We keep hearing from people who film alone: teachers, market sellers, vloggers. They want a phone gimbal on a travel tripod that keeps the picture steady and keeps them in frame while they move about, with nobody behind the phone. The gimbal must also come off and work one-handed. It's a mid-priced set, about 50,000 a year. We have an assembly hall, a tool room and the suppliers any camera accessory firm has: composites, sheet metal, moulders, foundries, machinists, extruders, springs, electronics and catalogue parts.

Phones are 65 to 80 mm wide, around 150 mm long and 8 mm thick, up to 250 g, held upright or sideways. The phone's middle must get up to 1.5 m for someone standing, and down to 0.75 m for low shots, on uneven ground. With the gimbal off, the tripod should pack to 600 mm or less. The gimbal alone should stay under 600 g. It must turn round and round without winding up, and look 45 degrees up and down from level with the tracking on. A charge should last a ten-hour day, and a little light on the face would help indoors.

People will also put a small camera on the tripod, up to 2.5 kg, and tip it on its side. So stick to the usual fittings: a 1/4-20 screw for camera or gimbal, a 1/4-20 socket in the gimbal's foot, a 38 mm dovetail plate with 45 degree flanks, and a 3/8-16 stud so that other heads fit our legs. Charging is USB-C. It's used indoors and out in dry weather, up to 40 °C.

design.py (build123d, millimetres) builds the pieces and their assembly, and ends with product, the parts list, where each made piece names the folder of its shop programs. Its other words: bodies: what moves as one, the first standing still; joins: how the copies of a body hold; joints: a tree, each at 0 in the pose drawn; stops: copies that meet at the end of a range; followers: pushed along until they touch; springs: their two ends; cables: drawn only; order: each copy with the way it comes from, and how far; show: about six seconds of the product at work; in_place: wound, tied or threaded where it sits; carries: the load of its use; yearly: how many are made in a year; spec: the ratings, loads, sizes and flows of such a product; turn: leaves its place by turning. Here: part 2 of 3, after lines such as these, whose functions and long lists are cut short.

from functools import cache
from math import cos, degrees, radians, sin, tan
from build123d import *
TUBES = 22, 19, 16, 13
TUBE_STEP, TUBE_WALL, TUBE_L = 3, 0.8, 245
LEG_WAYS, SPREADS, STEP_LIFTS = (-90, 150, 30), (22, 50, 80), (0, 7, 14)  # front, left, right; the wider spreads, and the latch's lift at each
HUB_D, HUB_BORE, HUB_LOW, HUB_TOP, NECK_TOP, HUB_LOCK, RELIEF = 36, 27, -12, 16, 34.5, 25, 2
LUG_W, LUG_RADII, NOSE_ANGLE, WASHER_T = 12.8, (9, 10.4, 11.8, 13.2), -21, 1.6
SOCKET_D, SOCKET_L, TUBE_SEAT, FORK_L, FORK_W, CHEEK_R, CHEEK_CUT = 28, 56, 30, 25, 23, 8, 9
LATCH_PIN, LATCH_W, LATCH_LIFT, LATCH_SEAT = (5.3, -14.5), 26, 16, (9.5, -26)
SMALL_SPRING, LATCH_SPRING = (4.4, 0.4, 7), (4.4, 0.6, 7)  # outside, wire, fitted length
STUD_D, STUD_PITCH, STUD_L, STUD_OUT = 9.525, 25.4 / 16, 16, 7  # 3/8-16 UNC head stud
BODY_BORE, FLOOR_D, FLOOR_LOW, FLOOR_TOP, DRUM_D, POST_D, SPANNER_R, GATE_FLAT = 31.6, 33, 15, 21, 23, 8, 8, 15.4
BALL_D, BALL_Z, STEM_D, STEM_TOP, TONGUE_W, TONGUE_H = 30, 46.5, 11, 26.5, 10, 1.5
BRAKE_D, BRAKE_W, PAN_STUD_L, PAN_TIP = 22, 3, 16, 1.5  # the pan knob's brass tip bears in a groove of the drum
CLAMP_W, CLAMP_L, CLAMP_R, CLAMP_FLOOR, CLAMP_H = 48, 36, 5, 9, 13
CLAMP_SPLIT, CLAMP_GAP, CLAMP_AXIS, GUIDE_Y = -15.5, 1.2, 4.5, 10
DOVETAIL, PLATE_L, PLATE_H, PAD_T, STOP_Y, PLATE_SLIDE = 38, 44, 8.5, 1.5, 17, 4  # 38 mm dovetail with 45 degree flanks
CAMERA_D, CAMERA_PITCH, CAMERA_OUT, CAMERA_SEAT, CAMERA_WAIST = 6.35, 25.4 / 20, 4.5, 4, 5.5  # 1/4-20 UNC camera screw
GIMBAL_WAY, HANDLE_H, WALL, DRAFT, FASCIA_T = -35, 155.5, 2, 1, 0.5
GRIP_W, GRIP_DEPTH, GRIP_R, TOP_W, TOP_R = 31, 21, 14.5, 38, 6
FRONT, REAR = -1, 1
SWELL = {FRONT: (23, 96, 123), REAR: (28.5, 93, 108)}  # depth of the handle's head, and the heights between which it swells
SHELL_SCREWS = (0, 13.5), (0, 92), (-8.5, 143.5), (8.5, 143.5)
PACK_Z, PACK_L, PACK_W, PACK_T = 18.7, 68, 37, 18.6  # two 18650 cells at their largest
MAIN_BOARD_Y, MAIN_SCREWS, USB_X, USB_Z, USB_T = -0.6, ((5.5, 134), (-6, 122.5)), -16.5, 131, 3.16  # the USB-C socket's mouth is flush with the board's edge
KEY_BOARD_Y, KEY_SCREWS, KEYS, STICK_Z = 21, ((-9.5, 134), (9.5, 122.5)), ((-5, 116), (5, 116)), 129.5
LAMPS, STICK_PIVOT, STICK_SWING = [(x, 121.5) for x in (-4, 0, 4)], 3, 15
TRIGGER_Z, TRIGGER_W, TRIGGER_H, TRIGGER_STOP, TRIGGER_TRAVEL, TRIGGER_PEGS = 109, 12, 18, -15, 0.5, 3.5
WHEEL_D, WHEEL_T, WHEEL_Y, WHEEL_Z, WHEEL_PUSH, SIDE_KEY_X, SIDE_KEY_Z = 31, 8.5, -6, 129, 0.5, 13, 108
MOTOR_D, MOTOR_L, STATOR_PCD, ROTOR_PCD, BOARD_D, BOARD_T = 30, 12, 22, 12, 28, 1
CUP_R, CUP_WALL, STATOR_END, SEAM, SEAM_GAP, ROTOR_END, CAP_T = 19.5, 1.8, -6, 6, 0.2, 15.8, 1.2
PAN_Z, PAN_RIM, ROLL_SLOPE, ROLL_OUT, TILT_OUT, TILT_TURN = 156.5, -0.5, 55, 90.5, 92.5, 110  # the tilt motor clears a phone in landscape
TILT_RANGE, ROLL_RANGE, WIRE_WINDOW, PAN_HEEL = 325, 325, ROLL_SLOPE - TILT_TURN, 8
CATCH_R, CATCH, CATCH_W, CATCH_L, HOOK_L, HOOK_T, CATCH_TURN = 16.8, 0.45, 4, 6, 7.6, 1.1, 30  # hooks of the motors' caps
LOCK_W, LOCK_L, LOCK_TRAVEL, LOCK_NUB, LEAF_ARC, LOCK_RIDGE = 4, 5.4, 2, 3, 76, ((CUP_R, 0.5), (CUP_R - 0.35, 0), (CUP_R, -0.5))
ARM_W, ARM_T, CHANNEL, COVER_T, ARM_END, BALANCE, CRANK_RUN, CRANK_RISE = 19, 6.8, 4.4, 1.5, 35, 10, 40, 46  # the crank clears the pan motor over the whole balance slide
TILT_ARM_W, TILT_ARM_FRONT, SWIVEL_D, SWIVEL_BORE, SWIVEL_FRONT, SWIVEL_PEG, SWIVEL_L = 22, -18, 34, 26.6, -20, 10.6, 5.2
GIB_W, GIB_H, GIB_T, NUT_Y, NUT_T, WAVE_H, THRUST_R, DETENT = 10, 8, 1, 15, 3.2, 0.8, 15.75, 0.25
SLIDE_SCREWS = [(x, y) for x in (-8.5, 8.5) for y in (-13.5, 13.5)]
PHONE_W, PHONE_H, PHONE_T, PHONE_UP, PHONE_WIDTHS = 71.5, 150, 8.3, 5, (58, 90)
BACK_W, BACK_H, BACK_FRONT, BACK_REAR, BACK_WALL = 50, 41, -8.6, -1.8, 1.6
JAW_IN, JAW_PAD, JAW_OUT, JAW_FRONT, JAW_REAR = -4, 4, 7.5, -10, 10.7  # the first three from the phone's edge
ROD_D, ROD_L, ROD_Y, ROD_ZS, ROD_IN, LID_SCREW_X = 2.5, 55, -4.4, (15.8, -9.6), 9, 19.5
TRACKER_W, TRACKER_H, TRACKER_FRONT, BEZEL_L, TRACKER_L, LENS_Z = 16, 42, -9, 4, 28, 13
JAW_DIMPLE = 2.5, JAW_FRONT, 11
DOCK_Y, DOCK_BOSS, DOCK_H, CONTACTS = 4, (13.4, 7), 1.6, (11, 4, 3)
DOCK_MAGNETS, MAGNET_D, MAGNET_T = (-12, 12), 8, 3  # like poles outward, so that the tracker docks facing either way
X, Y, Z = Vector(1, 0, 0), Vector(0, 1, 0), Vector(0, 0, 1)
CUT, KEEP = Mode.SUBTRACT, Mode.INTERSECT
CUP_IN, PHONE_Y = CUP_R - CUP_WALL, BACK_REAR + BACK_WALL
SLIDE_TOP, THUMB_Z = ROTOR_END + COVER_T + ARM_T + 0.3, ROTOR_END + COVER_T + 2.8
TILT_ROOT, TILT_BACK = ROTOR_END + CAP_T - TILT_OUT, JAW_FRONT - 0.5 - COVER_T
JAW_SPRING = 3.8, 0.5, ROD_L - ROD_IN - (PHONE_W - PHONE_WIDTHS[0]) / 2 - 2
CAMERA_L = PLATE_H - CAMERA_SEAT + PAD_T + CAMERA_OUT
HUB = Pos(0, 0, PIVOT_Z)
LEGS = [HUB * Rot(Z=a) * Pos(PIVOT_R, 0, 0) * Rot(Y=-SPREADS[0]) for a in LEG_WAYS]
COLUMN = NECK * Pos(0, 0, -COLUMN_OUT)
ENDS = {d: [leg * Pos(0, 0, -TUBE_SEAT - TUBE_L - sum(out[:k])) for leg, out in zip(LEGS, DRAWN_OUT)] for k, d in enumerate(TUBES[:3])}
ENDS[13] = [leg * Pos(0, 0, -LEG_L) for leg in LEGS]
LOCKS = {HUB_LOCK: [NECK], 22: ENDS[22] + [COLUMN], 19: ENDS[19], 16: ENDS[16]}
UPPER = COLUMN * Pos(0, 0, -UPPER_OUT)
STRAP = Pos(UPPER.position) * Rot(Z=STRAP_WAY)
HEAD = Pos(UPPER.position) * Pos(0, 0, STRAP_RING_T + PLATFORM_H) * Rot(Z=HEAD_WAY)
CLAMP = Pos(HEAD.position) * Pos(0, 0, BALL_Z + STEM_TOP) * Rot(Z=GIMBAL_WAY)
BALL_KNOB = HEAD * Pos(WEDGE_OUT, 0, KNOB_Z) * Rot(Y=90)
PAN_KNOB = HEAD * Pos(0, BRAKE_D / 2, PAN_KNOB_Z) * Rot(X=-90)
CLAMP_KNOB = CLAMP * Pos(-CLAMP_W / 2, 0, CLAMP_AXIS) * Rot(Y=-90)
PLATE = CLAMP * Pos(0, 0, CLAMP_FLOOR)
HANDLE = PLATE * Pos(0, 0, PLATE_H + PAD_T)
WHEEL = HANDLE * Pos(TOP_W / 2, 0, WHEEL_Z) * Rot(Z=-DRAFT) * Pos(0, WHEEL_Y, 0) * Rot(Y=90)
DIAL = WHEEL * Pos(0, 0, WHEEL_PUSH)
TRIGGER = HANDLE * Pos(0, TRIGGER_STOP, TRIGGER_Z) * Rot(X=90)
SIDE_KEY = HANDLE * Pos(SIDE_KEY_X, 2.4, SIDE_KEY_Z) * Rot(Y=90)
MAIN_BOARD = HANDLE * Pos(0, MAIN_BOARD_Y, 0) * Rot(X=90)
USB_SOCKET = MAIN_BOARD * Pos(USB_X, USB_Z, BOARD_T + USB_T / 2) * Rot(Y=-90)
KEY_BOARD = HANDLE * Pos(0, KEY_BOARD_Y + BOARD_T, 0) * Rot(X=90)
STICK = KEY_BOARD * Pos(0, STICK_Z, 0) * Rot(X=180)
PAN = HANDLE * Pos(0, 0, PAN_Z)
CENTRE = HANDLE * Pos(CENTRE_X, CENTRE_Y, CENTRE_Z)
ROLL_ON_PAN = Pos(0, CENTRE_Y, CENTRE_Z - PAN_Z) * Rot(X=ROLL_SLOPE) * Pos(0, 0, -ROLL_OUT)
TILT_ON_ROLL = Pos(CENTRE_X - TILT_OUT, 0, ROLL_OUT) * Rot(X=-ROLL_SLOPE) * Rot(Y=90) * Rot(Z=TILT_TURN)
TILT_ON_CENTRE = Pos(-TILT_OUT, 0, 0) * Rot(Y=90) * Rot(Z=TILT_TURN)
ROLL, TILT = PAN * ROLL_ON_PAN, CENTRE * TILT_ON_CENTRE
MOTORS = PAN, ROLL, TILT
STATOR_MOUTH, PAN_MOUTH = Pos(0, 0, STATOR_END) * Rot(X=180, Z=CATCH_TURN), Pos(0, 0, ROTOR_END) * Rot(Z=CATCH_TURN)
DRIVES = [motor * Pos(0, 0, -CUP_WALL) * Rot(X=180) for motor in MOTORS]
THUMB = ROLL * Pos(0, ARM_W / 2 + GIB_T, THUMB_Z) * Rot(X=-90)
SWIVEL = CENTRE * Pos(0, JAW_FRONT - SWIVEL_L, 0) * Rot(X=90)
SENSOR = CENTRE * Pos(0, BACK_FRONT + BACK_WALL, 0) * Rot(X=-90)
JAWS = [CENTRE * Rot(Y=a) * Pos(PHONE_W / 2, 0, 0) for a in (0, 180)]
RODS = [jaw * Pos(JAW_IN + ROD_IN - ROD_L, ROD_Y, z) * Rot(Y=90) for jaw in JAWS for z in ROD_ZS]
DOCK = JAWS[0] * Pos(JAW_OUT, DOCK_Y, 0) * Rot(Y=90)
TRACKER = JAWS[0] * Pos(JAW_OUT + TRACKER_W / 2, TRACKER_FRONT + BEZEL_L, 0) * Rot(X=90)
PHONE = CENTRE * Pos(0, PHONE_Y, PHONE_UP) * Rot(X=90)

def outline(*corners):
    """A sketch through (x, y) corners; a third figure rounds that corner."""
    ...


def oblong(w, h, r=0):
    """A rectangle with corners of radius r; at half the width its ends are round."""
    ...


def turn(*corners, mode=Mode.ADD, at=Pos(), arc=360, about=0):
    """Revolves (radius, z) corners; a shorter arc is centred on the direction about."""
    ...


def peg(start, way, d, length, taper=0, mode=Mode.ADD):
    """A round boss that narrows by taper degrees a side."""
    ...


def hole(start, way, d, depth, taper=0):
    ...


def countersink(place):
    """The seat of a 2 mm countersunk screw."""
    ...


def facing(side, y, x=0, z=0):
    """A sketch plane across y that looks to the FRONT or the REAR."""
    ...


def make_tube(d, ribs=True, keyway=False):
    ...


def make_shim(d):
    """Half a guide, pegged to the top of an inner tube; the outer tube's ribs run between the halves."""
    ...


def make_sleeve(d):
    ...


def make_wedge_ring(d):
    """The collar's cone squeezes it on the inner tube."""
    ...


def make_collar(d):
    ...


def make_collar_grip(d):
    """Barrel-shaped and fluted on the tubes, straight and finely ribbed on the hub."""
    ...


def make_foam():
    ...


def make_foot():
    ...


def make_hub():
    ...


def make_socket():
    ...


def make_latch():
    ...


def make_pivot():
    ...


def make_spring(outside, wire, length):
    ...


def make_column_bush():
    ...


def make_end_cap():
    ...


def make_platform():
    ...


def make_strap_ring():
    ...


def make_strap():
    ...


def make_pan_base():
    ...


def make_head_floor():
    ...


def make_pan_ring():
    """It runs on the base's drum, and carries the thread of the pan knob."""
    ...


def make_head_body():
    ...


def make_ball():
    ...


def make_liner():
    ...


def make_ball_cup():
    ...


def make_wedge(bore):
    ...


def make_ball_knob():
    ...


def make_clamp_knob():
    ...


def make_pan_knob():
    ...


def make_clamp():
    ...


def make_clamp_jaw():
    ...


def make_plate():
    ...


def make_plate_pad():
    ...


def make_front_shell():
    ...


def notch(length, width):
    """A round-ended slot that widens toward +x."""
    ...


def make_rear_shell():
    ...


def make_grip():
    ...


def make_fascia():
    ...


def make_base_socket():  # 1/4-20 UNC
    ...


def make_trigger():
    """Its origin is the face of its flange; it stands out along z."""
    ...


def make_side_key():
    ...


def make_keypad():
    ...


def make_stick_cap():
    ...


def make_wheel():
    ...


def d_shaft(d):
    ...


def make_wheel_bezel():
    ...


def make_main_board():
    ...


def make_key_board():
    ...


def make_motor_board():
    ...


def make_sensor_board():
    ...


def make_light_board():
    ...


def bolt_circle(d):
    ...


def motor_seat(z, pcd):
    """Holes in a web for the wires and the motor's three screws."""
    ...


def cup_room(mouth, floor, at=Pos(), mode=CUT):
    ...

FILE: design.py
def lock_slot(rim, depth):
    extrude(Pos(-CUP_R, 0, rim) * oblong(6, LOCK_W), depth, mode=CUT)

def lock_track(rim):
    """The slot of an axis lock in a rotor's housing, and a groove for the lock's ridge at each end of its travel."""
    lock_slot(rim, LOCK_L)
    for z in (LOCK_NUB, LOCK_NUB - LOCK_TRAVEL):
        turn(*LOCK_RIDGE, at=Pos(0, 0, rim + z), arc=23, about=180, mode=CUT)


def four_ways(at, width, *corners, mode=Mode.ADD):
    """Extrudes (radius, z) corners to a width, at each quarter turn."""
    for angle in (0, 90, 180, 270):
        extrude(at * Rot(Z=angle) * (Plane.XZ * outline(*corners)), width / 2, both=True, mode=mode)


def cap_catches(mouth):
    """Ledges on the wall for a cap's hooks, which pass through windows in the web."""
    face = (CATCH_R + 0.03, -CATCH_L), (CATCH_R + 0.03, -CATCH_L / 2), (CATCH_R + 0.07, 0)
    four_ways(mouth, CATCH_W + 0.6, *face, (CUP_IN + 0.2, 0), (CUP_IN + 0.2, -CATCH_L))
    four_ways(mouth, CATCH_W + 0.6, *face, (CATCH_R - HOOK_T - CATCH, 0), (CATCH_R - HOOK_T - CATCH, -CATCH_L), mode=CUT)


def lead_window(z, about):
    turn((14.3, z), (17.3, z), (17.3, z + CUP_WALL), (14.3, z + CUP_WALL), arc=24, about=about, mode=CUT)


def stator_cup(travel):
    with BuildPart() as cup:
        peg((0, 0, STATOR_END), Z, 2 * CUP_R, SEAM - SEAM_GAP - STATOR_END)
        cup_room(SEAM - SEAM_GAP, 0)
        cup_room(STATOR_END, -CUP_WALL)
        cap_catches(STATOR_MOUTH)
        motor_seat(-CUP_WALL, STATOR_PCD)
        lock_slot(SEAM, SEAM_GAP - LOCK_TRAVEL)
        turn((15.4, 0), (CUP_IN + 0.2, 0), (CUP_IN + 0.2, SEAM - 0.4), (15.5, SEAM - 0.4), arc=340 - travel, about=90)  # stop lug
        lead_window(-CUP_WALL, 0)
        lead_window(-CUP_WALL, WIRE_WINDOW)
    return cup.part


def rotor_lug():  # it passes above the wires
    turn((15.5, MOTOR_L), (CUP_IN + 0.2, MOTOR_L), (CUP_IN + 0.2, SEAM + SEAM_GAP), (17.3, SEAM + SEAM_GAP), (17.25, 3.4), (15.65, 3.4), arc=20, about=270)


def rotor_cup(rim, belly, top):
    with BuildPart() as cup:
        turn((0, rim), (CUP_R - 0.12, rim), (CUP_R, belly), (CUP_R - 0.12, top), (0, top))
        cup_room(rim, MOTOR_L)
        cup_room(top, MOTOR_L + CUP_WALL)
        motor_seat(MOTOR_L, ROTOR_PCD)
        lock_track(rim)
    return cup.part


def make_motor_plate():
    r = BOARD_D / 2
    with BuildPart() as plate:
        extrude(Pos(0, 0, -4.95) * oblong(TOP_W - 2 * WALL - 0.9, 38, 3), 1.7)
        turn((0, 0), (r + 2.15, 0), (r + 2.2, -4), (0, -4))
        hole((0, 0, -5), Z, BOARD_D + 1.2, 5 - CUP_WALL, DRAFT)
        motor_seat(-CUP_WALL, STATOR_PCD)
        extrude(Pos(13.3, 0, 0) * oblong(3.4, 5, 1), -CUP_WALL, mode=CUT)
    return plate.part


def make_motor_cap():
    """Four hooks snap behind the housing's ledges."""
    with BuildPart() as cap:
        turn((0, CAP_T), (CUP_R, CAP_T, 1), (CUP_R, 0), (0, 0))
        barb = (CATCH_R, -CATCH_L), (CATCH_R + CATCH, -CATCH_L), (CATCH_R + CATCH, -CATCH_L - 0.4), (CATCH_R, -HOOK_L)
        four_ways(Pos(), CATCH_W, (CATCH_R - HOOK_T, 0), (CATCH_R, 0), *barb, (CATCH_R - HOOK_T + 0.1, -HOOK_L))
    return cap.part


def make_swivel_cap():
    r, skirt = SWIVEL_D / 2 - 2.8, SWIVEL_BORE / 2 - 0.1
    with BuildPart() as cap:
        turn((0, CAP_T), (r, CAP_T, 1), (r, 0), (skirt, 0), (skirt - 0.1, -1.9), (skirt - 0.95, -1.9), (skirt - 1, 0), (0, 0))
    return cap.part


def make_rotor_cap():
    with BuildPart() as cap:
        turn((0, 0), (9.2, 0), (9.2, CAP_T, 0.3), (0, CAP_T))
    return cap.part


def make_axis_lock():
    """It straddles a rotor housing's skirt. Two leaves spring against the inside, and pull the ridge under its pad into the housing's grooves."""
    leaf, low = CUP_IN - 0.5, LOCK_NUB - 0.4
    with BuildPart() as lock:
        turn((CUP_R + 0.4, 0), (CUP_R + 1.4, 0, 0.5), (CUP_R + 1.4, LOCK_L, 0.5), (CUP_R, LOCK_L), *[(r, LOCK_NUB + z) for r, z in LOCK_RIDGE], arc=40, about=180)
        extrude(oblong(50, LOCK_W + 3), LOCK_L, mode=KEEP)
        extrude(Pos(1.4 - CUP_R, 0) * oblong(3.8, LOCK_W - 0.3), LOCK_L)
        turn((leaf - 1.2, low), (leaf, low), (leaf, LOCK_L), (leaf - 1.2, LOCK_L), arc=LEAF_ARC, about=180)
        for side in (-1, 1):
            turn((leaf, low), (CUP_IN + 0.2, low), (CUP_IN + 0.15, LOCK_L), (leaf, LOCK_L), arc=4, about=180 + side * (LEAF_ARC / 2 - 2))
    return lock.part


def arm_path(*corners):
    """The line along which an arm and its cover meet."""
    with BuildLine() as path:
        FilletPolyline(*corners, radius=12)
    return path.wire()


def on(place, x=0, y=0, z=0):
    return (place * Pos(x, y, z)).position


PAN_ON_ROLL, PAN_KNEE = ROLL_ON_PAN.inverse(), Vector(0, -52.5, -4.4)
PAN_BED, ROLL_BED, ROLL_SIDE = on(ROLL_ON_PAN, *PAN_KNEE).Z, ROTOR_END + COVER_T, on(TILT_ON_ROLL, z=SEAM - 2 * SEAM_GAP - ARM_T).X
PAN_WIRE, ROLL_WIRE = (0, CUP_R + PAN_HEEL, PAN_BED + 1.2), (ROLL_SIDE + 1.5, 0, ROLL_OUT - CUP_R - 1)  # wire ways
PAN_PATH = arm_path(on(PAN_ON_ROLL, 0, 9, PAN_BED), PAN_KNEE, (0, -14, PAN_KNEE.Z))
PAN_TONGUE = PAN_PATH.trim(0, 0.52)
TONGUE_SCREWS = [Pos(x, CUP_R + PAN_HEEL / 2, PAN_BED + ARM_T - 0.25) for x in (-4.4, 4.4)]
ROLL_PATH = arm_path((ARM_END, 0, ROLL_BED), (ROLL_SIDE + CRANK_RUN, 0, ROLL_BED), (ROLL_SIDE, 0, ROLL_BED + CRANK_RISE), (ROLL_SIDE - 0.3, 0, ROLL_OUT - 14))
PAN_COVER_SCREWS = [Pos(0, y, PAN_KNEE.Z - COVER_T + 0.15) * Rot(X=180) for y in (-30, -39)]
ROLL_COVER_SCREWS = [Pos(x, 0, ROTOR_END + 0.15) * Rot(X=180) for x in (-30, 24)]
TILT_COVER_SCREWS = [Pos(x, TILT_BACK + COVER_T - 0.15, 0) * Rot(X=-90) for x in (-57, -26)]
LID_SCREWS = [Pos(x, PHONE_Y - 0.15, 0) * Rot(X=-90) for x in (-LID_SCREW_X, LID_SCREW_X)]


def arm_plane(path):
    return Plane(path @ 0, x_dir=Z.cross(path % 0), z_dir=path % 0)


def along(path, *half, mode=Mode.ADD):
    """Sweeps a symmetric section, given by its (across, depth) corners on one side."""
    sweep(arm_plane(path) * outline(*half, *[(-x, *rest) for x, *rest in reversed(half) if x]), path, mode=mode)


def arm_beam(path, screws, cup):
    """A crowned channel with bosses for its cover's screws, which ends at a stator's housing."""
    root = path.trim(1 - 12 / path.length, 1)
    with BuildPart() as channel:
        along(path, (ARM_W / 2 - 2, 0), (ARM_W / 2 - 2.2, CHANNEL))
        along(root, (4.4, 0), (4.6, CHANNEL), mode=CUT)  # two ribs at the root
        along(root, (2.5, 0), (2.3, CHANNEL))
        extrude(arm_plane(root).location * (Plane.YZ * outline((0, -1), (CHANNEL - 0.2, -1), (CHANNEL - 0.2, 0), (0, 1.5))), 5, both=True)  # their ends slope
        clear(cup, 0)
    with BuildPart() as beam:
        along(path, (ARM_W / 2, 0), (ARM_W / 2, ARM_T - 0.2, 2), (0, ARM_T))
        add(channel.part, mode=CUT)
        for screw in screws:
            peg(on(screw, z=0.15 - COVER_T), Z, 4.4, ARM_T - 1, -DRAFT)
            hole(on(screw), Z, 1.6, 6.6)
        clear(cup, -0.5)
    return beam.part


def clear(cup, gap):
    """Cuts away what lies within gap of a motor's housing."""
    hole(on(cup, z=-20), Plane(cup).z_dir, 2 * (CUP_R + gap), 40)


def arm_cover(path, screws, cups):
    with BuildPart() as cover:
        along(path, (ARM_W / 2, -COVER_T, 1), (ARM_W / 2, 0))
        for cup, gap in cups:
            clear(cup, gap + 0.1)
        for screw in screws:
            countersink(screw)
    return cover.part


def pan_moulding():
    """Its bent tongue is screwed and bonded in the pan arm's channel; a heel backs the tongue's root, and the cover shuts in the rest."""
    path, deck = ROLL_ON_PAN * PAN_TONGUE, MOTOR_L + CUP_WALL  # no mould draws both housings of the arm, which lie 55 degrees apart: two pieces
    with BuildPart() as groove:
        sweep(arm_plane(path) * outline((-1.4, 0), (1.4, 0), (1.25, 2.5), (-1.25, 2.5)), path)
        clear(Pos(), PAN_HEEL)
    with BuildPart() as housing:
        along(path, (ARM_W / 2, -COVER_T, 1), (ARM_W / 2, 0))
        peg((0, 0, 0), Z, 2 * (CUP_R + PAN_HEEL), ROTOR_END, mode=KEEP)
        along(path, (ARM_W / 2 - 2.1, 0), (ARM_W / 2 - 2.3, CHANNEL))
        add(groove.part, mode=CUT)
        clear(Pos(), -0.5)
        add(rotor_cup(PAN_RIM, PAN_BED, ROTOR_END))
        turn((3, deck), (CUP_IN + 0.2, deck), (CUP_IN + 0.2, deck + 0.6), (3.6, deck + 0.6))  # a thicker web carries all three arms
        cap_catches(PAN_MOUTH)
        for x, y in bolt_circle(ROTOR_PCD):
            hole((x, y, deck), Z, 4.6, 1)
        for screw in TONGUE_SCREWS:
            hole(on(screw), -Z, 1.6, 7)
        turn((14.3, MOTOR_L), (17.3, MOTOR_L), (17.3, ROTOR_END), (14.3, ROTOR_END), arc=16, about=90, mode=CUT)
    return housing.part


def make_pan_housing():
    with BuildPart() as housing:
        add(pan_moulding())
        hole(PAN_WIRE, -Y, 2.4, PAN_HEEL + 4)
    return housing.part


def pan_arm_moulding():
    with BuildPart() as arm:
        add([arm_beam(PAN_PATH, PAN_COVER_SCREWS, Pos()), stator_cup(ROLL_RANGE)])
        clear(PAN_ON_ROLL, 0.1)
        extrude(Pos(0, -CUP_R, STATOR_END) * oblong(4, 5), 3.6, mode=CUT)  # wire way
    return arm.part


def make_pan_arm():
    with BuildPart() as arm:
        add(pan_arm_moulding())
        for screw in TONGUE_SCREWS:
            countersink(PAN_ON_ROLL * screw)
    return arm.part


def make_pan_cover():
    return arm_cover(PAN_PATH, PAN_COVER_SCREWS, [(Pos(), 0), (PAN_ON_ROLL, PAN_HEEL)])


def round_arm_end():
    extrude(outline((-120, -30), (ARM_END - 21, -30), (ARM_END - 1, -6, 4), (ARM_END - 0.3, 0, 20), (ARM_END - 1, 6, 4), (ARM_END - 21, 30), (-120, 30)), 120, mode=KEEP)


def make_roll_arm():
    with BuildPart() as arm:
        add(arm_beam(ROLL_PATH, ROLL_COVER_SCREWS, TILT_ON_ROLL))
        extrude(Pos(ARM_END - 2, 0, ROLL_BED + CHANNEL) * oblong(4, ARM_W - 3), -CHANNEL, taper=DRAFT)
        round_arm_end()
        add(TILT_ON_ROLL * stator_cup(TILT_RANGE))
        hole(ROLL_WIRE, 2 * Z + X, 2.4, 5)
    return arm.part


def make_roll_cover():
    with BuildPart() as cover:
        add(arm_cover(ROLL_PATH, ROLL_COVER_SCREWS, [(TILT_ON_ROLL, 0)]))
        round_arm_end()
        extrude(oblong(7 + 2 * BALANCE, 7.6, 3.8), ROLL_BED, mode=CUT)  # its ends stop the slide
    return cover.part

def make_slide_block():
    deck = MOTOR_L + CUP_WALL
    with BuildPart() as block:
        add(rotor_cup(SEAM + SEAM_GAP, ROTOR_END, SLIDE_TOP))
        rotor_lug()
        for x, y in SLIDE_SCREWS:
            peg((x, y, deck), Z, 5, SLIDE_TOP - deck, 0.6)
        for side in (-1, 1):
            extrude(Pos(0, side * (ARM_W / 2 + 1.2), deck) * oblong(29.8, 2.8), SLIDE_TOP - deck, taper=0.6)
        extrude(Pos(0, 14.3, deck) * oblong(17, 7.4, 2.5), SLIDE_TOP - deck, taper=0.6)
        w = ARM_W / 2 + 0.02
        extrude(Plane.YZ * outline((-w, ROTOR_END), (w + 0.3, ROTOR_END), (w + 0.4, SLIDE_TOP), (-w - 0.1, SLIDE_TOP)), 25, both=True, mode=CUT)
        extrude(Pos(0, w, SLIDE_TOP) * oblong(GIB_W + 0.5, 2 * GIB_T + 0.8), ROTOR_END - SLIDE_TOP, taper=0.6, mode=CUT)  # pocket of the gib
        peg((0, 0, deck), Z, 7, ROLL_BED - deck - 0.2)  # hollow stop peg
        hole((0, 0, deck), Z, 5, 5)
        seat = (0.7, THUMB_Z - 4.1), (0.75, deck), (3.55, deck), (3.65, SLIDE_TOP)
        extrude(facing(FRONT, NUT_Y) * outline(*seat, *[(-x, z) for x, z in reversed(seat)]), NUT_Y - w + 0.5, mode=CUT)  # traps the thumb screw's nut
        hole((0, CUP_R, THUMB_Z), -Y, 4.3, 6)
        for x, y in SLIDE_SCREWS:
            hole((x, y, SLIDE_TOP), -Z, 1.6, 8)
    return block.part


def make_slide_cap():
    with BuildPart() as cap:
        turn((0, 0), (CUP_R, 0), (CUP_R, 2, 1), (0, 2))
        for x, y in SLIDE_SCREWS:
            countersink(Pos(x, y, 1.85))
    return cap.part


def make_gib():
    """It spreads the thumb screw's force on the roll arm's side."""
    with BuildPart() as gib:
        extrude(oblong(GIB_W, GIB_H, 1), GIB_T)
    return gib.part

def make_thumb_lever():
    """Moulded over the head of an M4 hexagon screw; z = 0 is under that head."""
    with BuildPart() as lever:
        extrude(Pos(0, 0, -1.2) * outline((-17, -2, 1.9), (0, -2.4), (17, -2, 1.9), (17, 2, 1.9), (0, 2.4), (-17, 2, 1.9)), 7, taper=2)
        fillet(lever.edges().group_by(Axis.Z)[-1], 1)
        turn((0, -1.2), (5.8, -1.2), (5.5, 4.6, 1), (0, 4.6))
        add(make_hex_screw(), mode=CUT)
    return lever.part


def tilt_wire_ways():
    """Out of the rotor's boss, into the arm, and into the swivel."""
    with BuildPart() as ways:
        extrude(Plane.YZ.offset(MOTOR_L - TILT_OUT) * Pos(-10, 0) * oblong(6, 3), 3)
        peg((TILT_ROOT - 4, TILT_BACK - 1.9, 0), X, 3, 4.2)
        extrude(facing(FRONT, JAW_FRONT, -15.5, -4) * oblong(6.4, 2.6), 4.2, taper=2)
    return ways.solids().sort_by(Axis.X)


def swivel_detents(length):
    """Four ramped ridges across the clamp's thrust ring, which click into the tilt arm in portrait and in landscape."""
    ridge = Plane.YZ.offset(THRUST_R) * Pos(JAW_FRONT, 0) * outline((0, -1.3), (-DETENT, -0.6), (-DETENT, 0.6), (0, 1.3))
    with BuildPart() as ridges:
        for angle in (45, 135, 225, 315):
            extrude(Rot(Y=angle) * ridge, length / 2, both=True)
    return ridges.part


def make_tilt_arm():
    end, deck, root, back = ROTOR_END + CAP_T, MOTOR_L + CUP_WALL, TILT_ROOT, TILT_BACK
    with BuildPart() as cup:
        turn((0, SEAM + SEAM_GAP), (CUP_R, SEAM + SEAM_GAP), (CUP_R, end - 0.25, 1.2), (10, end), (0, end))
        cup_room(SEAM + SEAM_GAP, end - CUP_WALL)
        turn((0, MOTOR_L), (10.2, MOTOR_L), (10.3, end - 1), (0, end - 1))
        turn((15.5, MOTOR_L), (CUP_IN + 0.2, MOTOR_L), (CUP_IN + 0.2, end - 1), (15.4, end - 1), arc=20, about=270)
        rotor_lug()
        turn((0, deck), (8.4, deck), (8.45, ROTOR_END), (9.3, ROTOR_END), (9.3, end), (0, end), mode=CUT)
        motor_seat(MOTOR_L, ROTOR_PCD)
        lock_track(SEAM + SEAM_GAP)
    with BuildPart() as arm:
        extrude(facing(FRONT, back, (root - 1.5) / 2) * oblong(1.5 - root, TILT_ARM_W), back - TILT_ARM_FRONT, taper=2)
        fillet(arm.edges().group_by(Axis.Y)[0].filter_by(Axis.X), 2)
        add(TILT_ON_CENTRE * cup.part)
        extrude(facing(FRONT, back, root / 2 - SWIVEL_D / 4) * oblong(-root - SWIVEL_D / 2, TILT_ARM_W - 4), 3.8, taper=2, mode=CUT)
        for z in (-3.2, 3.2):  # ribs at the root
            extrude(facing(REAR, back - 4, root + 5, z) * oblong(12, 2.3), 4, taper=2)
        turn((0, -JAW_FRONT), (SWIVEL_D / 2 - 0.05, -JAW_FRONT), (SWIVEL_D / 2, -back), (SWIVEL_D / 2 - 0.6, -TILT_ARM_FRONT + 0.4), (SWIVEL_D / 2 - 2.8, -SWIVEL_FRONT), (0, -SWIVEL_FRONT), at=Rot(X=90))
        hole((0, SWIVEL_FRONT, 0), Y, SWIVEL_BORE, JAW_FRONT - CUP_WALL - SWIVEL_FRONT, DRAFT)
        peg((0, JAW_FRONT, 0), -Y, 16.4, SWIVEL_L, DRAFT)
        hole((0, JAW_FRONT, 0), -Y, 8.25, SWIVEL_L, 0.55)
        with BuildSketch(facing(FRONT, JAW_FRONT)):  # the quarter turn takes the phone's cameras away from the arm
            for start in (91, 271):
                with BuildLine(mode=Mode.PRIVATE):
                    arc = CenterArc((0, 0), SWIVEL_PEG, start, 88)
                SlotArc(arc, 4.4)
        extrude(amount=CUP_WALL, mode=CUT)
        add([*tilt_wire_ways(), swivel_detents(3)], mode=CUT)
        for screw in TILT_COVER_SCREWS:
            peg((screw.position.X, back, 0), -Y, 4.4, 4.5, -DRAFT)
            hole((screw.position.X, back, 0), -Y, 1.6, 5.2)
    return arm.part


def make_tilt_cover():
    root = TILT_ROOT + 0.2
    with BuildPart() as cover:
        extrude(facing(REAR, TILT_BACK, root / 2) * oblong(-root, TILT_ARM_W), COVER_T)
        fillet(cover.edges().group_by(Axis.Y)[-1].filter_by(Axis.X), 1)
        hole((0, 0, 0), -Y, SWIVEL_D + 0.4, 20)
        for screw in TILT_COVER_SCREWS:
            countersink(screw)
    return cover.part


# ---------------------------------------------------------------- phone clamp and tracker


def rod_places():
    return [(side, side * z) for side in (1, -1) for z in ROD_ZS]


def make_clamp_back():
    floor, depth, apron = BACK_FRONT + BACK_WALL, BACK_REAR - BACK_FRONT, BACK_FRONT - JAW_FRONT
    with BuildPart() as back:
        extrude(facing(FRONT, BACK_REAR) * oblong(BACK_W, BACK_H, 1), depth, taper=0.6)
        fillet(back.edges().group_by(Axis.Y)[0], 0.8)
        extrude(facing(FRONT, BACK_REAR) * oblong(BACK_W - 3.9, 36.8), depth - BACK_WALL, taper=0.6, mode=CUT)
        for z in (-12.7, -6.5, 6.5, 12.7):  # the rods' heads run between ribs, up to a stop that lets the spring through
            extrude(facing(REAR, floor, z=z) * oblong(BACK_W - 2, 1.1), 4, taper=0.6)
        for side, z in rod_places():
            x = side * (PHONE_WIDTHS[1] / 2 + JAW_IN + ROD_IN - ROD_L + 1)
            extrude(facing(REAR, floor, x, z) * oblong(2, 6), 4, taper=0.6)
            extrude(Plane.YZ.offset(x) * Pos(ROD_Y - 2.1 + 4, z) * notch(8, 4.15), 1.5, both=True, mode=CUT)
            extrude(Plane.YZ.offset(side * (BACK_W / 2 - 1)) * Pos(ROD_Y - 1.35 + 4, z) * notch(8, 2.7), 1.5, both=True, mode=CUT)
        for screw in LID_SCREWS:
            peg((screw.position.X, floor, 0), Y, 4.6, depth - BACK_WALL, DRAFT)
            hole((screw.position.X, BACK_REAR, 0), -Y, 1.6, 5.4)
        peg((0, BACK_FRONT, 0), -Y, 8, apron + SWIVEL_L + WAVE_H, 0.55)  # swivel spigot and thrust ring
        turn((THRUST_R - 0.75, -BACK_FRONT), (THRUST_R + 0.75, -BACK_FRONT), (THRUST_R + 0.7, -JAW_FRONT), (THRUST_R - 0.7, -JAW_FRONT), at=Rot(X=90))
        add(swivel_detents(1.2))
        hole((0, floor, 0), -Y, 2.35, 10, 0.55)
        for x in (-SWIVEL_PEG, SWIVEL_PEG):  # stop pegs; the wires pass through one
            peg((x, BACK_FRONT, 0), -Y, 4, apron + CUP_WALL - 0.2)
        hole((-SWIVEL_PEG, floor, 0), -Y, 2.2, 10)
        extrude(facing(FRONT, BACK_REAR, BACK_W / 2 - 1, 4.6) * oblong(4, 2.4), 3, mode=CUT)  # for the tracker's lead
    return back.part


def make_clamp_lid():
    with BuildPart() as lid:
        extrude(facing(REAR, BACK_REAR) * oblong(BACK_W, BACK_H, 1), BACK_WALL)
        for side, z in rod_places():
            extrude(facing(FRONT, BACK_REAR, side * (BACK_W / 2 - 1), z) * oblong(1.8, 2.7), BACK_REAR - ROD_Y - 1.35)
        for screw in LID_SCREWS:
            countersink(screw)
    return lid.part


def dock_holes():
    """For the contact block and two magnets that carry the tracker."""
    with BuildSketch() as holes:
        SlotOverall(CONTACTS[0] + 0.1, CONTACTS[1] + 0.1)
        with Locations([(x, 0) for x in DOCK_MAGNETS]):
            Circle(MAGNET_D / 2 + 0.05)
    return holes.sketch


def jaw_moulding(dock):
    across = Plane.YZ.offset(JAW_IN)
    with BuildPart() as jaw:
        extrude(across * Pos((JAW_FRONT + JAW_REAR) / 2, 0) * oblong(JAW_REAR - JAW_FRONT, BACK_H, 2.8), JAW_OUT - JAW_IN, taper=0.6)
        fillet(jaw.edges().group_by(Axis.X)[-1], 2.5)
        extrude(outline((JAW_IN, PHONE_Y - 0.1), (JAW_PAD, PHONE_Y), (JAW_PAD, 15), (JAW_IN, 15)), 25, both=True, mode=CUT)
        extrude(across * Pos(JAW_FRONT + 0.55, 0) * oblong(1.1, BACK_H - 5.6), -7.5, taper=0.55)  # the apron slides over the back and hides the rods
        for z, length in ((3.1, 19.6), (-15.5, 6.2)):  # cored beside the rods
            extrude(across * Pos((JAW_FRONT + PHONE_Y) / 2, z) * oblong(5.6, length, 1), 9, taper=DRAFT, mode=CUT)
        for z in ROD_ZS:
            hole((JAW_IN, ROD_Y, z), X, ROD_D - 0.3, ROD_IN, 0.6)
        if dock:
            seat = Pos(DOCK_Y, 0) * Rot(Z=90)
            extrude(Plane.YZ.offset(JAW_OUT) * seat * oblong(*DOCK_BOSS, 2), DOCK_H, taper=3)  # it keys the tracker
            extrude(Plane.YZ.offset(JAW_PAD) * seat * dock_holes(), 6, mode=CUT)
            extrude(Plane.YZ.offset(JAW_IN) * Pos(-0.5, 0) * oblong(6, 2.4), JAW_PAD - JAW_IN + 1.4, taper=DRAFT, mode=CUT)
    return jaw.part


def make_phone_jaw(dock=False):
    with BuildPart() as jaw:
        add(jaw_moulding(dock))
        for z in ROD_ZS:
            hole((JAW_IN, ROD_Y, z), X, ROD_D - 0.1, ROD_IN)
        if dock:
            hole(JAW_DIMPLE, Y, ROD_D - 0.1, 0.6)
    return jaw.part


def make_jaw_pad():
    """The phone presses it in a little, and its lip hooks over the phone's edge."""
    edge = PHONE_Y + PHONE_T
    with BuildPart() as pad:
        extrude(outline((-0.2, PHONE_Y + 0.2), (JAW_PAD, PHONE_Y + 0.2), (JAW_PAD, JAW_REAR - 0.3), (-1.2, JAW_REAR - 0.3, 0.6), (-1.2, edge + 0.8), (-0.2, edge - 0.2)), 17, both=True)
    return pad.part


def make_jaw_rod():
    with BuildPart() as rod:
        turn((0, -1.2), (2.45, -1.2, 0.3), (2.45, 0), (ROD_D / 2, 0), (ROD_D / 2, ROD_L - 0.6), (ROD_D / 2 - 0.25, ROD_L), (0, ROD_L))
    return rod.part


def tracker_outline(inset):
    return oblong(TRACKER_W - 2 * inset, TRACKER_H - 2 * inset, TRACKER_W / 2)


def tracker_dock():
    """The recess for the jaw's boss, and the seats of contacts and magnets."""
    side = Plane.YZ.offset(-TRACKER_W / 2) * Pos(0, TRACKER_FRONT + BEZEL_L - DOCK_Y)
    with BuildPart() as dock:
        extrude(side * oblong(*[size + 0.3 for size in DOCK_BOSS], 2.1), DOCK_H + 0.1, taper=3)
        extrude(side * dock_holes(), MAGNET_T + 0.3)
    return dock.part


def make_tracker_shell():
    depth, down = TRACKER_L - BEZEL_L, Plane.XY.reverse()
    with BuildPart() as room:
        extrude(down * tracker_outline(1.5), depth - 1.8, taper=0.6)
        extrude(Pos(-TRACKER_W / 2, 0, -depth) * oblong(2 * MAGNET_T, 60), depth - 3.5, taper=0.6, mode=CUT)  # a thicker wall for the dock
    with BuildPart() as shell:
        extrude(down * tracker_outline(0), depth, taper=0.6)
        fillet(shell.edges().group_by(Axis.Z)[0], 2.5)
        add([room.part, tracker_dock()], mode=CUT)
        for x, y, w, h in ((0, -18, 1.2, 4), (5.2, 5, 3.4, 1.2), (5.2, -8, 3.4, 1.2)):  # ribs under the board
            extrude(Pos(x, y, 1.6 - depth) * oblong(w + 0.2, h + 0.2), depth - 1.6 - BOARD_T, taper=0.6)
    return shell.part


def make_tracker_bezel():
    with BuildPart() as bezel:
        extrude(tracker_outline(0), BEZEL_L, taper=DRAFT)
        fillet(bezel.edges().group_by(Axis.Z)[-1], 0.6)
        extrude(tracker_outline(2.4), BEZEL_L, mode=CUT)
        extrude(Pos(0, 0, BEZEL_L - 1.2) * tracker_outline(1.2), 2, mode=CUT)
    return bezel.part


def make_diffuser():
    with BuildPart() as diffuser:
        extrude(tracker_outline(1.25), 1.5)
        fillet(diffuser.edges().group_by(Axis.Z)[-1], 0.4)
        extrude(Pos(0, 0, 1.1) * tracker_outline(3.2), 1, mode=CUT)
        hole((0, LENS_Z, 0), Z, 8.1, 2)
    return diffuser.part


# ---------------------------------------------------------------- bought parts


def make_round(d, length, bore=0):
    """Pins, studs, washers and plain discs."""
    with BuildPart() as part:
        peg((0, 0, 0), Z if length > 0 else -Z, d, abs(length))
        if bore:
            hole((0, 0, -50), Z, bore, 100)
    return part.part


def make_screw(d, length, head_d, head_h, key=0):
    """A negative head height is a countersunk head."""
    with BuildPart() as screw:
        if head_h < 0:
            turn((0, 0), (head_d / 2, 0), (d / 2, head_h), (d / 2, -length), (0, -length))
        else:
            turn((0, head_h), (head_d / 2, head_h, 0.3 if head_h == d else 0.75 * head_h), (head_d / 2, 0), (d / 2, 0), (d / 2, -length), (0, -length))
        with BuildSketch(Plane.XY.offset(max(head_h, 0))):
            if key:
                RegularPolygon(key / 2, 6, major_radius=False)
            else:
                Rectangle(d, d / 4)
                Rectangle(d / 4, d)
        extrude(amount=-abs(head_h) * 0.6, mode=CUT)
    return screw.part


def make_camera_screw():
    """A coin turns it. Its waist lies in the plate's thread, so that it can't drop out."""
    with BuildPart() as screw:
        turn((0, 3.6), (6, 3.6, 0.6), (6, 0), (2.3, 0), (2.3, -CAMERA_WAIST), (CAMERA_D / 2, -CAMERA_WAIST), (CAMERA_D / 2, -CAMERA_L), (0, -CAMERA_L))
        extrude(Pos(0, 0, 3.6) * oblong(14, 2.4), -2, mode=CUT)
    return screw.part


def make_pan_stud():
    with BuildPart() as stud:
        turn((0, 0), (1.25, 0), (1.25, PAN_TIP), (2, PAN_TIP), (2, PAN_STUD_L), (0, PAN_STUD_L))
    return stud.part


def make_hexagon(flats, height, bore=0):
    with BuildPart() as nut:
        with BuildSketch():
            RegularPolygon(flats / 2, 6, major_radius=False)
            if bore:
                Circle(bore / 2, mode=CUT)
        extrude(amount=height)
    return nut.part


def make_hex_screw():
    with BuildPart() as screw:
        add(make_hexagon(7, 2.8))
        peg((0, 0, 0), -Z, 4, 12)
    return screw.part


def make_motor_stator():  # the rotor runs in two ball bearings on a 7 mm hollow shaft
    with BuildPart() as stator:
        turn((3, 0), (MOTOR_D / 2, 0), (MOTOR_D / 2, 4.4), (4.6, 4.4), (4.6, 11), (3.5, 11), (3.5, 1), (3, 1))
        for x, y in bolt_circle(STATOR_PCD):
            hole((x, y, 0), Z, 2, 4.2)
    return stator.part


def make_motor_rotor():
    with BuildPart() as rotor:
        turn((3.1, 1.05), (3.47, 1.05), (3.47, 11.05), (4.9, 11.05), (4.9, 5), (MOTOR_D / 2, 5), (MOTOR_D / 2, MOTOR_L), (2, MOTOR_L), (2, 10), (3.1, 10))
        for x, y in bolt_circle(ROTOR_PCD):
            hole((x, y, MOTOR_L), -Z, 2, 5.2)
    return rotor.part


def make_block(w, h, t, r, boss_d=0, boss_l=0, bore=0):
    """The case of a bought unit below z = 0, with a round boss above."""
    with BuildPart() as unit:
        extrude(oblong(w, h, r), -t)
        if boss_d:
            peg((0, 0, 0), Z, boss_d, boss_l)
        if bore:
            hole((0, 0, 1 - t), Z, bore, 20)
    return unit.part


def make_encoder_shaft():
    with BuildPart() as shaft:
        peg((0, 0, -6), Z, 4.95, 9.1)
        extrude(Pos(0, 0, 3.1) * d_shaft(6), 4.8)
    return shaft.part


def make_stick_base():
    with BuildPart() as base:
        extrude(oblong(13, 13, 1), 4)
        with Locations((0, 0, STICK_PIVOT)):
            Sphere(2.25, mode=CUT)
    return base.part


def make_stick():
    with BuildPart() as stick:
        with Locations((0, 0, STICK_PIVOT)):
            Sphere(2.2)
        peg((0, 0, STICK_PIVOT), Z, 3, 5.8)
    return stick.part


def make_usb_socket():
    """Its mouth is at z = 0."""
    with BuildPart() as socket:
        extrude(oblong(USB_T, 8.94, USB_T / 2), -7.3)
        extrude(oblong(2.56, 8.34, 1.28), -6.2, mode=CUT)
        extrude(Pos(0, 0, -6.2) * oblong(0.7, 6.7), 5)  # tongue with the contacts
    return socket.part


def make_light_pipe():
    with BuildPart() as pipe:
        turn((0, -6), (1, -6), (1, 0), (1.4, 0), (1.4, 0.4, 0.3), (0, 0.4))
    return pipe.part


LENSES = (-22, 61), (-22, 42), (-4.5, 51.5)


def make_phone():
    with BuildPart() as phone:
        extrude(oblong(PHONE_W, PHONE_H, 12), -PHONE_T)
        fillet(phone.edges().filter_by(Plane.XY), 1.2)
        extrude(Pos(-13, 51.5) * oblong(39, 40, 10), 1.8, taper=25)
        for x, y in LENSES:
            peg((x, y, 0), Z, 16, 3.6)
        peg((-4.5, 64.5, 0), Z, 6.5, 2)
        extrude(Plane.XZ.offset(PHONE_H / 2) * Pos(0, -PHONE_T / 2) * oblong(8.3, 2.5, 1.25), -6, mode=CUT)  # USB-C
    return phone.part


def make_receiver():
    with BuildPart() as receiver:
        extrude(oblong(43, 12.5, 6), 4, both=True)
        fillet(receiver.edges().filter_by(Plane.XY), 2)
        extrude(Plane.XZ * oblong(8.34, 2.54, 1.27), -14.5)
    return receiver.part


if __name__ == "__main__":
    tube = {d: make_tube(d, d != TUBES[3]) for d in TUBES}
    shim = {d: make_shim(d) for d in TUBES[1:]}
    sleeve = {d: make_sleeve(d) for d in TUBES[:3]}
    ring, collar, grip = ({d: make(d) for d in LOCKS} for make in (make_wedge_ring, make_collar, make_collar_grip))
    socket, latch, pivot, foot, foam = make_socket(), make_latch(), make_pivot(), make_foot(), make_foam()
    stator, rotor, motor_board, lock, cap = make_motor_stator(), make_motor_rotor(), make_motor_board(), make_axis_lock(), make_motor_cap()
    spring, pivot_screw, motor_screw = make_spring(*SMALL_SPRING), make_screw(6, 8, 10.5, 3.3, 4), make_screw(2, 6, 4, 1.6)
    cover_screw, shell_screw, board_screw = make_screw(2, 6, 4, -1), make_screw(2.9, 9.5, 5.5, 2.4), make_screw(2.2, 6.5, 4.2, 1.8)
    sides = [leg * Rot(X=a) for leg in LEGS for a in (90, -90)]
    halves, over = (Rot(Z=0), Rot(Z=180)), Rot(X=180)
    assembly = Compound(children=[
        HUB * Rot(Z=LEG_WAYS[0]) * make_hub(),  # Hub-1
        *[leg * socket for leg in LEGS],  # Leg socket
        *[leg * Rot(X=90) * pivot for leg in LEGS],  # Leg pivot
        *[side * Pos(0, 0, LUG_W / 2) * make_round(16, WASHER_T, 8.4) for side in sides],  # Friction washer
        *[side * Pos(0, 0, FORK_W / 2) * pivot_screw for side in sides],  # Pivot screw
        *[leg * latch for leg in LEGS],  # Angle latch
        *[leg * Pos(LATCH_PIN[0], 12, LATCH_PIN[1]) * Rot(X=90) * make_round(3, 24) for leg in LEGS],  # Latch pin

        *[leg * Pos(LATCH_SEAT[0], 0, LATCH_SEAT[1]) * make_spring(*LATCH_SPRING) for leg in LEGS],  # Latch spring
        *[end * tube[22] for end in ENDS[22]],  # Leg tube 22
        *[end * tube[19] for end in ENDS[19]],  # Leg tube 19
        *[end * tube[16] for end in ENDS[16]],  # Leg tube 16
        *[end * tube[13] for end in ENDS[13]],  # Leg tube 13
        *[end * half * shim[19] for end in ENDS[19] + [UPPER] for half in halves],  # Guide shim 19
        *[end * half * shim[16] for end in ENDS[16] for half in halves],  # Guide shim 16
        *[end * half * shim[13] for end in ENDS[13] for half in halves],  # Guide shim 13
        *[place * sleeve[22] for place in LOCKS[22]],  # Threaded sleeve 22
        *[place * sleeve[19] for place in LOCKS[19]],  # Threaded sleeve 19
        *[place * sleeve[16] for place in LOCKS[16]],  # Threaded sleeve 16
        *[place * ring[25] for place in LOCKS[25]],  # Wedge ring 25
        *[place * ring[22] for place in LOCKS[22]],  # Wedge ring 22
        *[place * ring[19] for place in LOCKS[19]],  # Wedge ring 19
        *[place * ring[16] for place in LOCKS[16]],  # Wedge ring 16
        *[place * collar[25] for place in LOCKS[25]],  # Lock collar 25
        *[place * collar[22] for place in LOCKS[22]],  # Lock collar 22
        *[place * collar[19] for place in LOCKS[19]],  # Lock collar 19
        *[place * collar[16] for place in LOCKS[16]],  # Lock collar 16
        *[place * grip[25] for place in LOCKS[25]],  # Collar grip 25
        *[place * grip[22] for place in LOCKS[22]],  # Collar grip 22
        *[place * grip[19] for place in LOCKS[19]],  # Collar grip 19
        *[place * grip[16] for place in LOCKS[16]],  # Collar grip 16
        *[leg * Pos(0, 0, -SOCKET_L) * foam for leg in LEGS[:2]],  # Foam sleeve
        *[end * foot for end in ENDS[13]],  # Foot
        HUB * Pos(0, 0, HUB_LOW) * make_column_bush(),  # Column bush-1
        COLUMN * make_tube(TUBES[0], keyway=True),  # Column tube-1
        COLUMN * Pos(0, 0, TUBE_L) * make_end_cap(),  # End cap-1
        UPPER * make_tube(TUBES[1], ribs=False),  # Upper column tube-1
        STRAP * make_strap_ring(),  # Strap ring-1
        STRAP * make_strap(),  # Wrist strap-1

        HEAD * make_platform(),  # Platform-1
        HEAD * Pos(0, 0, STUD_OUT) * make_round(STUD_D, -STUD_L),  # Head stud-1
        HEAD * make_pan_base(),  # Pan base-1
        HEAD * make_pan_ring(),  # Pan ring-1
        HEAD * make_head_floor(),  # Head floor-1
        HEAD * Pos(0, 0, FLOOR_TOP + 0.1) * make_round(10, 1, 5.3),  # Base washer-1
        HEAD * Pos(0, 0, FLOOR_TOP + 1.1) * make_screw(5, 8, 9.5, 2.75, 3),  # Base screw-1
        HEAD * make_head_body(),  # Head body-1
        HEAD * make_liner(),  # Ball liner-1
        HEAD * make_ball_cup(),  # Ball cup-1
        HEAD * make_wedge(5.5),  # Plain wedge-1
        HEAD * Rot(Z=180) * make_wedge(5),  # Tapped wedge-1
        BALL_KNOB * make_ball_knob(),  # Ball knob-1
        BALL_KNOB * Pos(0, 0, 12) * make_round(5, -40),  # Ball knob stud-1
        PAN_KNOB * Pos(0, 0, PAN_STUD_L - 5.5) * make_pan_knob(),  # Pan knob-1
        PAN_KNOB * make_pan_stud(),  # Pan knob stud-1
        CLAMP * Pos(0, 0, -STEM_TOP) * make_ball(),  # Ball-1
        CLAMP * make_clamp(),  # Plate clamp-1
        CLAMP * Pos(0, 0, CLAMP_FLOOR - 0.2) * make_screw(5, 16, 11.2, -3.1, 3),  # Stem screw-1
        CLAMP * make_clamp_jaw(),  # Clamp jaw-1
        *[CLAMP_KNOB * Pos(0, y, -20) * make_round(3, 20) for y in (-GUIDE_Y, GUIDE_Y)],  # Guide pin
        *[CLAMP * Pos(CLAMP_SPLIT - CLAMP_GAP, y, CLAMP_AXIS) * Rot(Y=90) * spring for y in (-GUIDE_Y, GUIDE_Y)],  # Clamp spring
        CLAMP_KNOB * Pos(0, 0, 13) * make_round(5, -30),  # Clamp stud-1
        CLAMP_KNOB * make_clamp_knob(),  # Clamp knob-1
        PLATE * make_plate(),  # Release plate-1
        PLATE * Pos(0, 0, PLATE_H) * make_plate_pad(),  # Plate pad-1
        *[PLATE * Pos(0, y, 0) * over * make_screw(2.5, 5, 4.5, 2.5, 2) for y in (-STOP_Y, STOP_Y)],  # Stop screw
        PLATE * Pos(0, 0, CAMERA_SEAT) * over * make_camera_screw(),  # Camera screw-1
        HANDLE * make_front_shell(),  # Front shell-1
        HANDLE * make_rear_shell(),  # Rear shell-1
        HANDLE * make_grip(),  # Handle grip-1
        HANDLE * make_base_socket(),  # Base socket-1
        *[HANDLE * Pos(x, WALL, z) * Rot(X=-90) * shell_screw for x, z in SHELL_SCREWS],  # Shell screw
        HANDLE * Pos(0, 0, PACK_Z + PACK_L) * make_block(PACK_T, PACK_W, PACK_L, PACK_T),  # Battery pack-1
        MAIN_BOARD * make_main_board(),  # Main board-1
        USB_SOCKET * make_usb_socket(),  # USB socket-1
        KEY_BOARD * make_key_board(),  # Key board-1
        *[MAIN_BOARD * Pos(x, z, 0) * over * board_screw for x, z in MAIN_SCREWS],  # Board screw
        *[KEY_BOARD * Pos(x, z, BOARD_T) * board_screw for x, z in KEY_SCREWS],  # Board screw
        TRIGGER * make_trigger(),  # Trigger-1
        MAIN_BOARD * Pos(0, TRIGGER_Z + TRIGGER_PEGS, BOARD_T) * spring,  # Trigger spring-1
        SIDE_KEY * make_side_key(),  # Side key-1
        HANDLE * Pos(0, SWELL[REAR][0] - WALL, 0) * Rot(X=90) * make_keypad(),  # Keypad-1
        HANDLE * Pos(0, SWELL[REAR][0] + FASCIA_T, 0) * Rot(X=90) * make_fascia(),  # Fascia-1
        *[HANDLE * Pos(x, SWELL[REAR][0] + FASCIA_T, z) * Rot(X=-90) * make_light_pipe() for x, z in LAMPS],  # Light pipe
        STICK * make_stick_base(),  # Joystick base-1
        STICK * make_stick(),  # Joystick stem-1
        STICK * make_stick_cap(),  # Joystick cap-1
        WHEEL * Pos(0, 0, -WALL) * make_block(11.6, 11.6, 5, 2, 7, 5, 5),  # Encoder-1
        DIAL * make_encoder_shaft(),  # Encoder shaft-1
        WHEEL * make_hexagon(10, 2, 7),  # Encoder nut-1
        DIAL * make_wheel(),  # Side wheel-1
        DIAL * Pos(0, 0, WHEEL_T - 1.5) * make_wheel_bezel(),  # Wheel bezel-1
        PAN * make_motor_plate(),  # Motor plate-1
        *[motor * stator for motor in MOTORS],  # Motor stator
        *[motor * rotor for motor in MOTORS],  # Motor rotor
        *[drive * motor_board for drive in DRIVES],  # Motor board
        *[motor * Pos(x, y, -CUP_WALL - BOARD_T) * over * motor_screw for motor in MOTORS for x, y in bolt_circle(STATOR_PCD)],  # Stator screw
        *[motor * Pos(x, y, MOTOR_L + CUP_WALL) * motor_screw for motor in MOTORS for x, y in bolt_circle(ROTOR_PCD)],  # Rotor screw
        *[motor * Pos(0, 0, rim) * lock for motor, rim in zip(MOTORS, (PAN_RIM, SEAM + SEAM_GAP, SEAM + SEAM_GAP))],  # Axis lock
        PAN * make_round(5.9, 9.5, 4),  # Slip ring-1
        PAN * Pos(0, 0, 2) * make_round(3.95, MOTOR_L - 2),  # Slip ring rotor-1
        PAN * PAN_MOUTH * cap,  # Motor cap
        *[motor * STATOR_MOUTH * cap for motor in (ROLL, TILT)],  # Motor cap
        TILT * Pos(0, 0, ROTOR_END) * make_rotor_cap(),  # Rotor cap-1
        PAN * make_pan_housing(),  # Pan housing-1
        ROLL * make_pan_arm(),  # Pan arm-1
        ROLL * make_pan_cover(),  # Pan arm cover-1
        ROLL * make_slide_block(),  # Slide block-1
        ROLL * Pos(0, 0, SLIDE_TOP) * make_slide_cap(),  # Slide cap-1
        THUMB * Pos(0, 0, -GIB_T) * make_gib(),  # Slide gib-1
        ROLL * Pos(0, NUT_Y - NUT_T, THUMB_Z) * Rot(X=-90, Z=90) * make_hexagon(7, NUT_T, 4),  # Thumb nut-1
        THUMB * Pos(0, 0, 12) * make_hex_screw(),  # Thumb screw-1
        THUMB * Pos(0, 0, 12) * make_thumb_lever(),  # Thumb lever-1
        ROLL * make_roll_arm(),  # Roll arm-1
        ROLL * make_roll_cover(),  # Roll arm cover-1
        CENTRE * make_tilt_arm(),  # Tilt arm-1
        CENTRE * make_tilt_cover(),  # Tilt arm cover-1
        *[place * screw * cover_screw for place, screws in ((ROLL, PAN_COVER_SCREWS + ROLL_COVER_SCREWS), (CENTRE, TILT_COVER_SCREWS + LID_SCREWS)) for screw in screws],  # Cover screw
        *[ROLL * Pos(x, y, SLIDE_TOP + 1.85) * cover_screw for x, y in SLIDE_SCREWS],  # Cover screw
        *[PAN * screw * cover_screw for screw in TONGUE_SCREWS],  # Cover screw
        CENTRE * Pos(0, SWIVEL_FRONT, 0) * Rot(X=90) * make_swivel_cap(),  # Swivel cap-1
        SWIVEL * make_round(16, WAVE_H, 8.4),  # Wave washer-1
        SWIVEL * Pos(0, 0, WAVE_H) * make_round(15, 1, 3.2),  # Swivel washer-1
        SWIVEL * Pos(0, 0, WAVE_H + 1) * shell_screw,  # Swivel screw-1
        CENTRE * make_clamp_back(),  # Phone clamp back-1
        CENTRE * make_clamp_lid(),  # Phone clamp lid-1
        SENSOR * make_sensor_board(),  # Sensor board-1
        JAWS[0] * make_phone_jaw(dock=True),  # Right jaw-1
        JAWS[1] * make_phone_jaw(),  # Left jaw-1
        *[jaw * make_jaw_pad() for jaw in JAWS],  # Jaw pad
        *[rod * make_jaw_rod() for rod in RODS],  # Jaw rod
        *[rod * make_spring(*JAW_SPRING) for rod in RODS],  # Jaw spring
        DOCK * Pos(0, 0, DOCK_H) * make_block(*CONTACTS, 2),  # Jaw contacts-1
        DOCK * Pos(0, 0, DOCK_H) * over * make_block(*CONTACTS, 2),  # Tracker contacts-1
        *[DOCK * Pos(x, 0, -MAGNET_T) * make_round(MAGNET_D, MAGNET_T) for x in DOCK_MAGNETS],  # Jaw magnet
        *[DOCK * Pos(x, 0, 0) * make_round(MAGNET_D, MAGNET_T) for x in DOCK_MAGNETS],  # Tracker magnet
        TRACKER * make_tracker_shell(),  # Tracker shell-1
        TRACKER * make_tracker_bezel(),  # Tracker bezel-1
        TRACKER * Pos(0, 0, BEZEL_L - 1.2) * make_diffuser(),  # Diffuser-1
        TRACKER * Pos(0, 0, -BOARD_T) * make_light_board(),  # Light board-1
        TRACKER * Pos(0, LENS_Z, 0) * make_block(9, 9, 18, 2, 8, BEZEL_L + 0.5),  # Tracker camera-1
        PHONE * make_phone(),  # Phone-1
        *[PHONE * Pos(x, y, 3.6) * make_round(13.5, 0.3) for x, y in LENSES],  # Phone lens
        PHONE * Pos(-4.5, 38, 1.8) * make_round(6, 0.2),  # Phone sensor-1
        PHONE * Pos(0, 0, -PHONE_T) * make_block(PHONE_W - 3, PHONE_H - 3, 0.2, 10.5),  # Phone screen-1
        PHONE * Pos(0, -PHONE_H / 2 - 8.5, -PHONE_T / 2) * make_receiver(),  # Microphone receiver-1
    ])


def toward(place, direction):
    return on(place, *direction) - on(place)


def each(name, *numbers):
    return [f"{name}-{n}" for n in numbers]


def first(names):
    return [f"{name}-1" for name in names.split(", ")]


def put(copies, place=None, direction=Z, travel=40):
    step = {"put": [copies] if isinstance(copies, str) else copies}
    return step if place is None else {**step, "from": toward(place, direction), "travel": travel}


def group(name, *steps):
    return {"group": name, "steps": list(steps)}
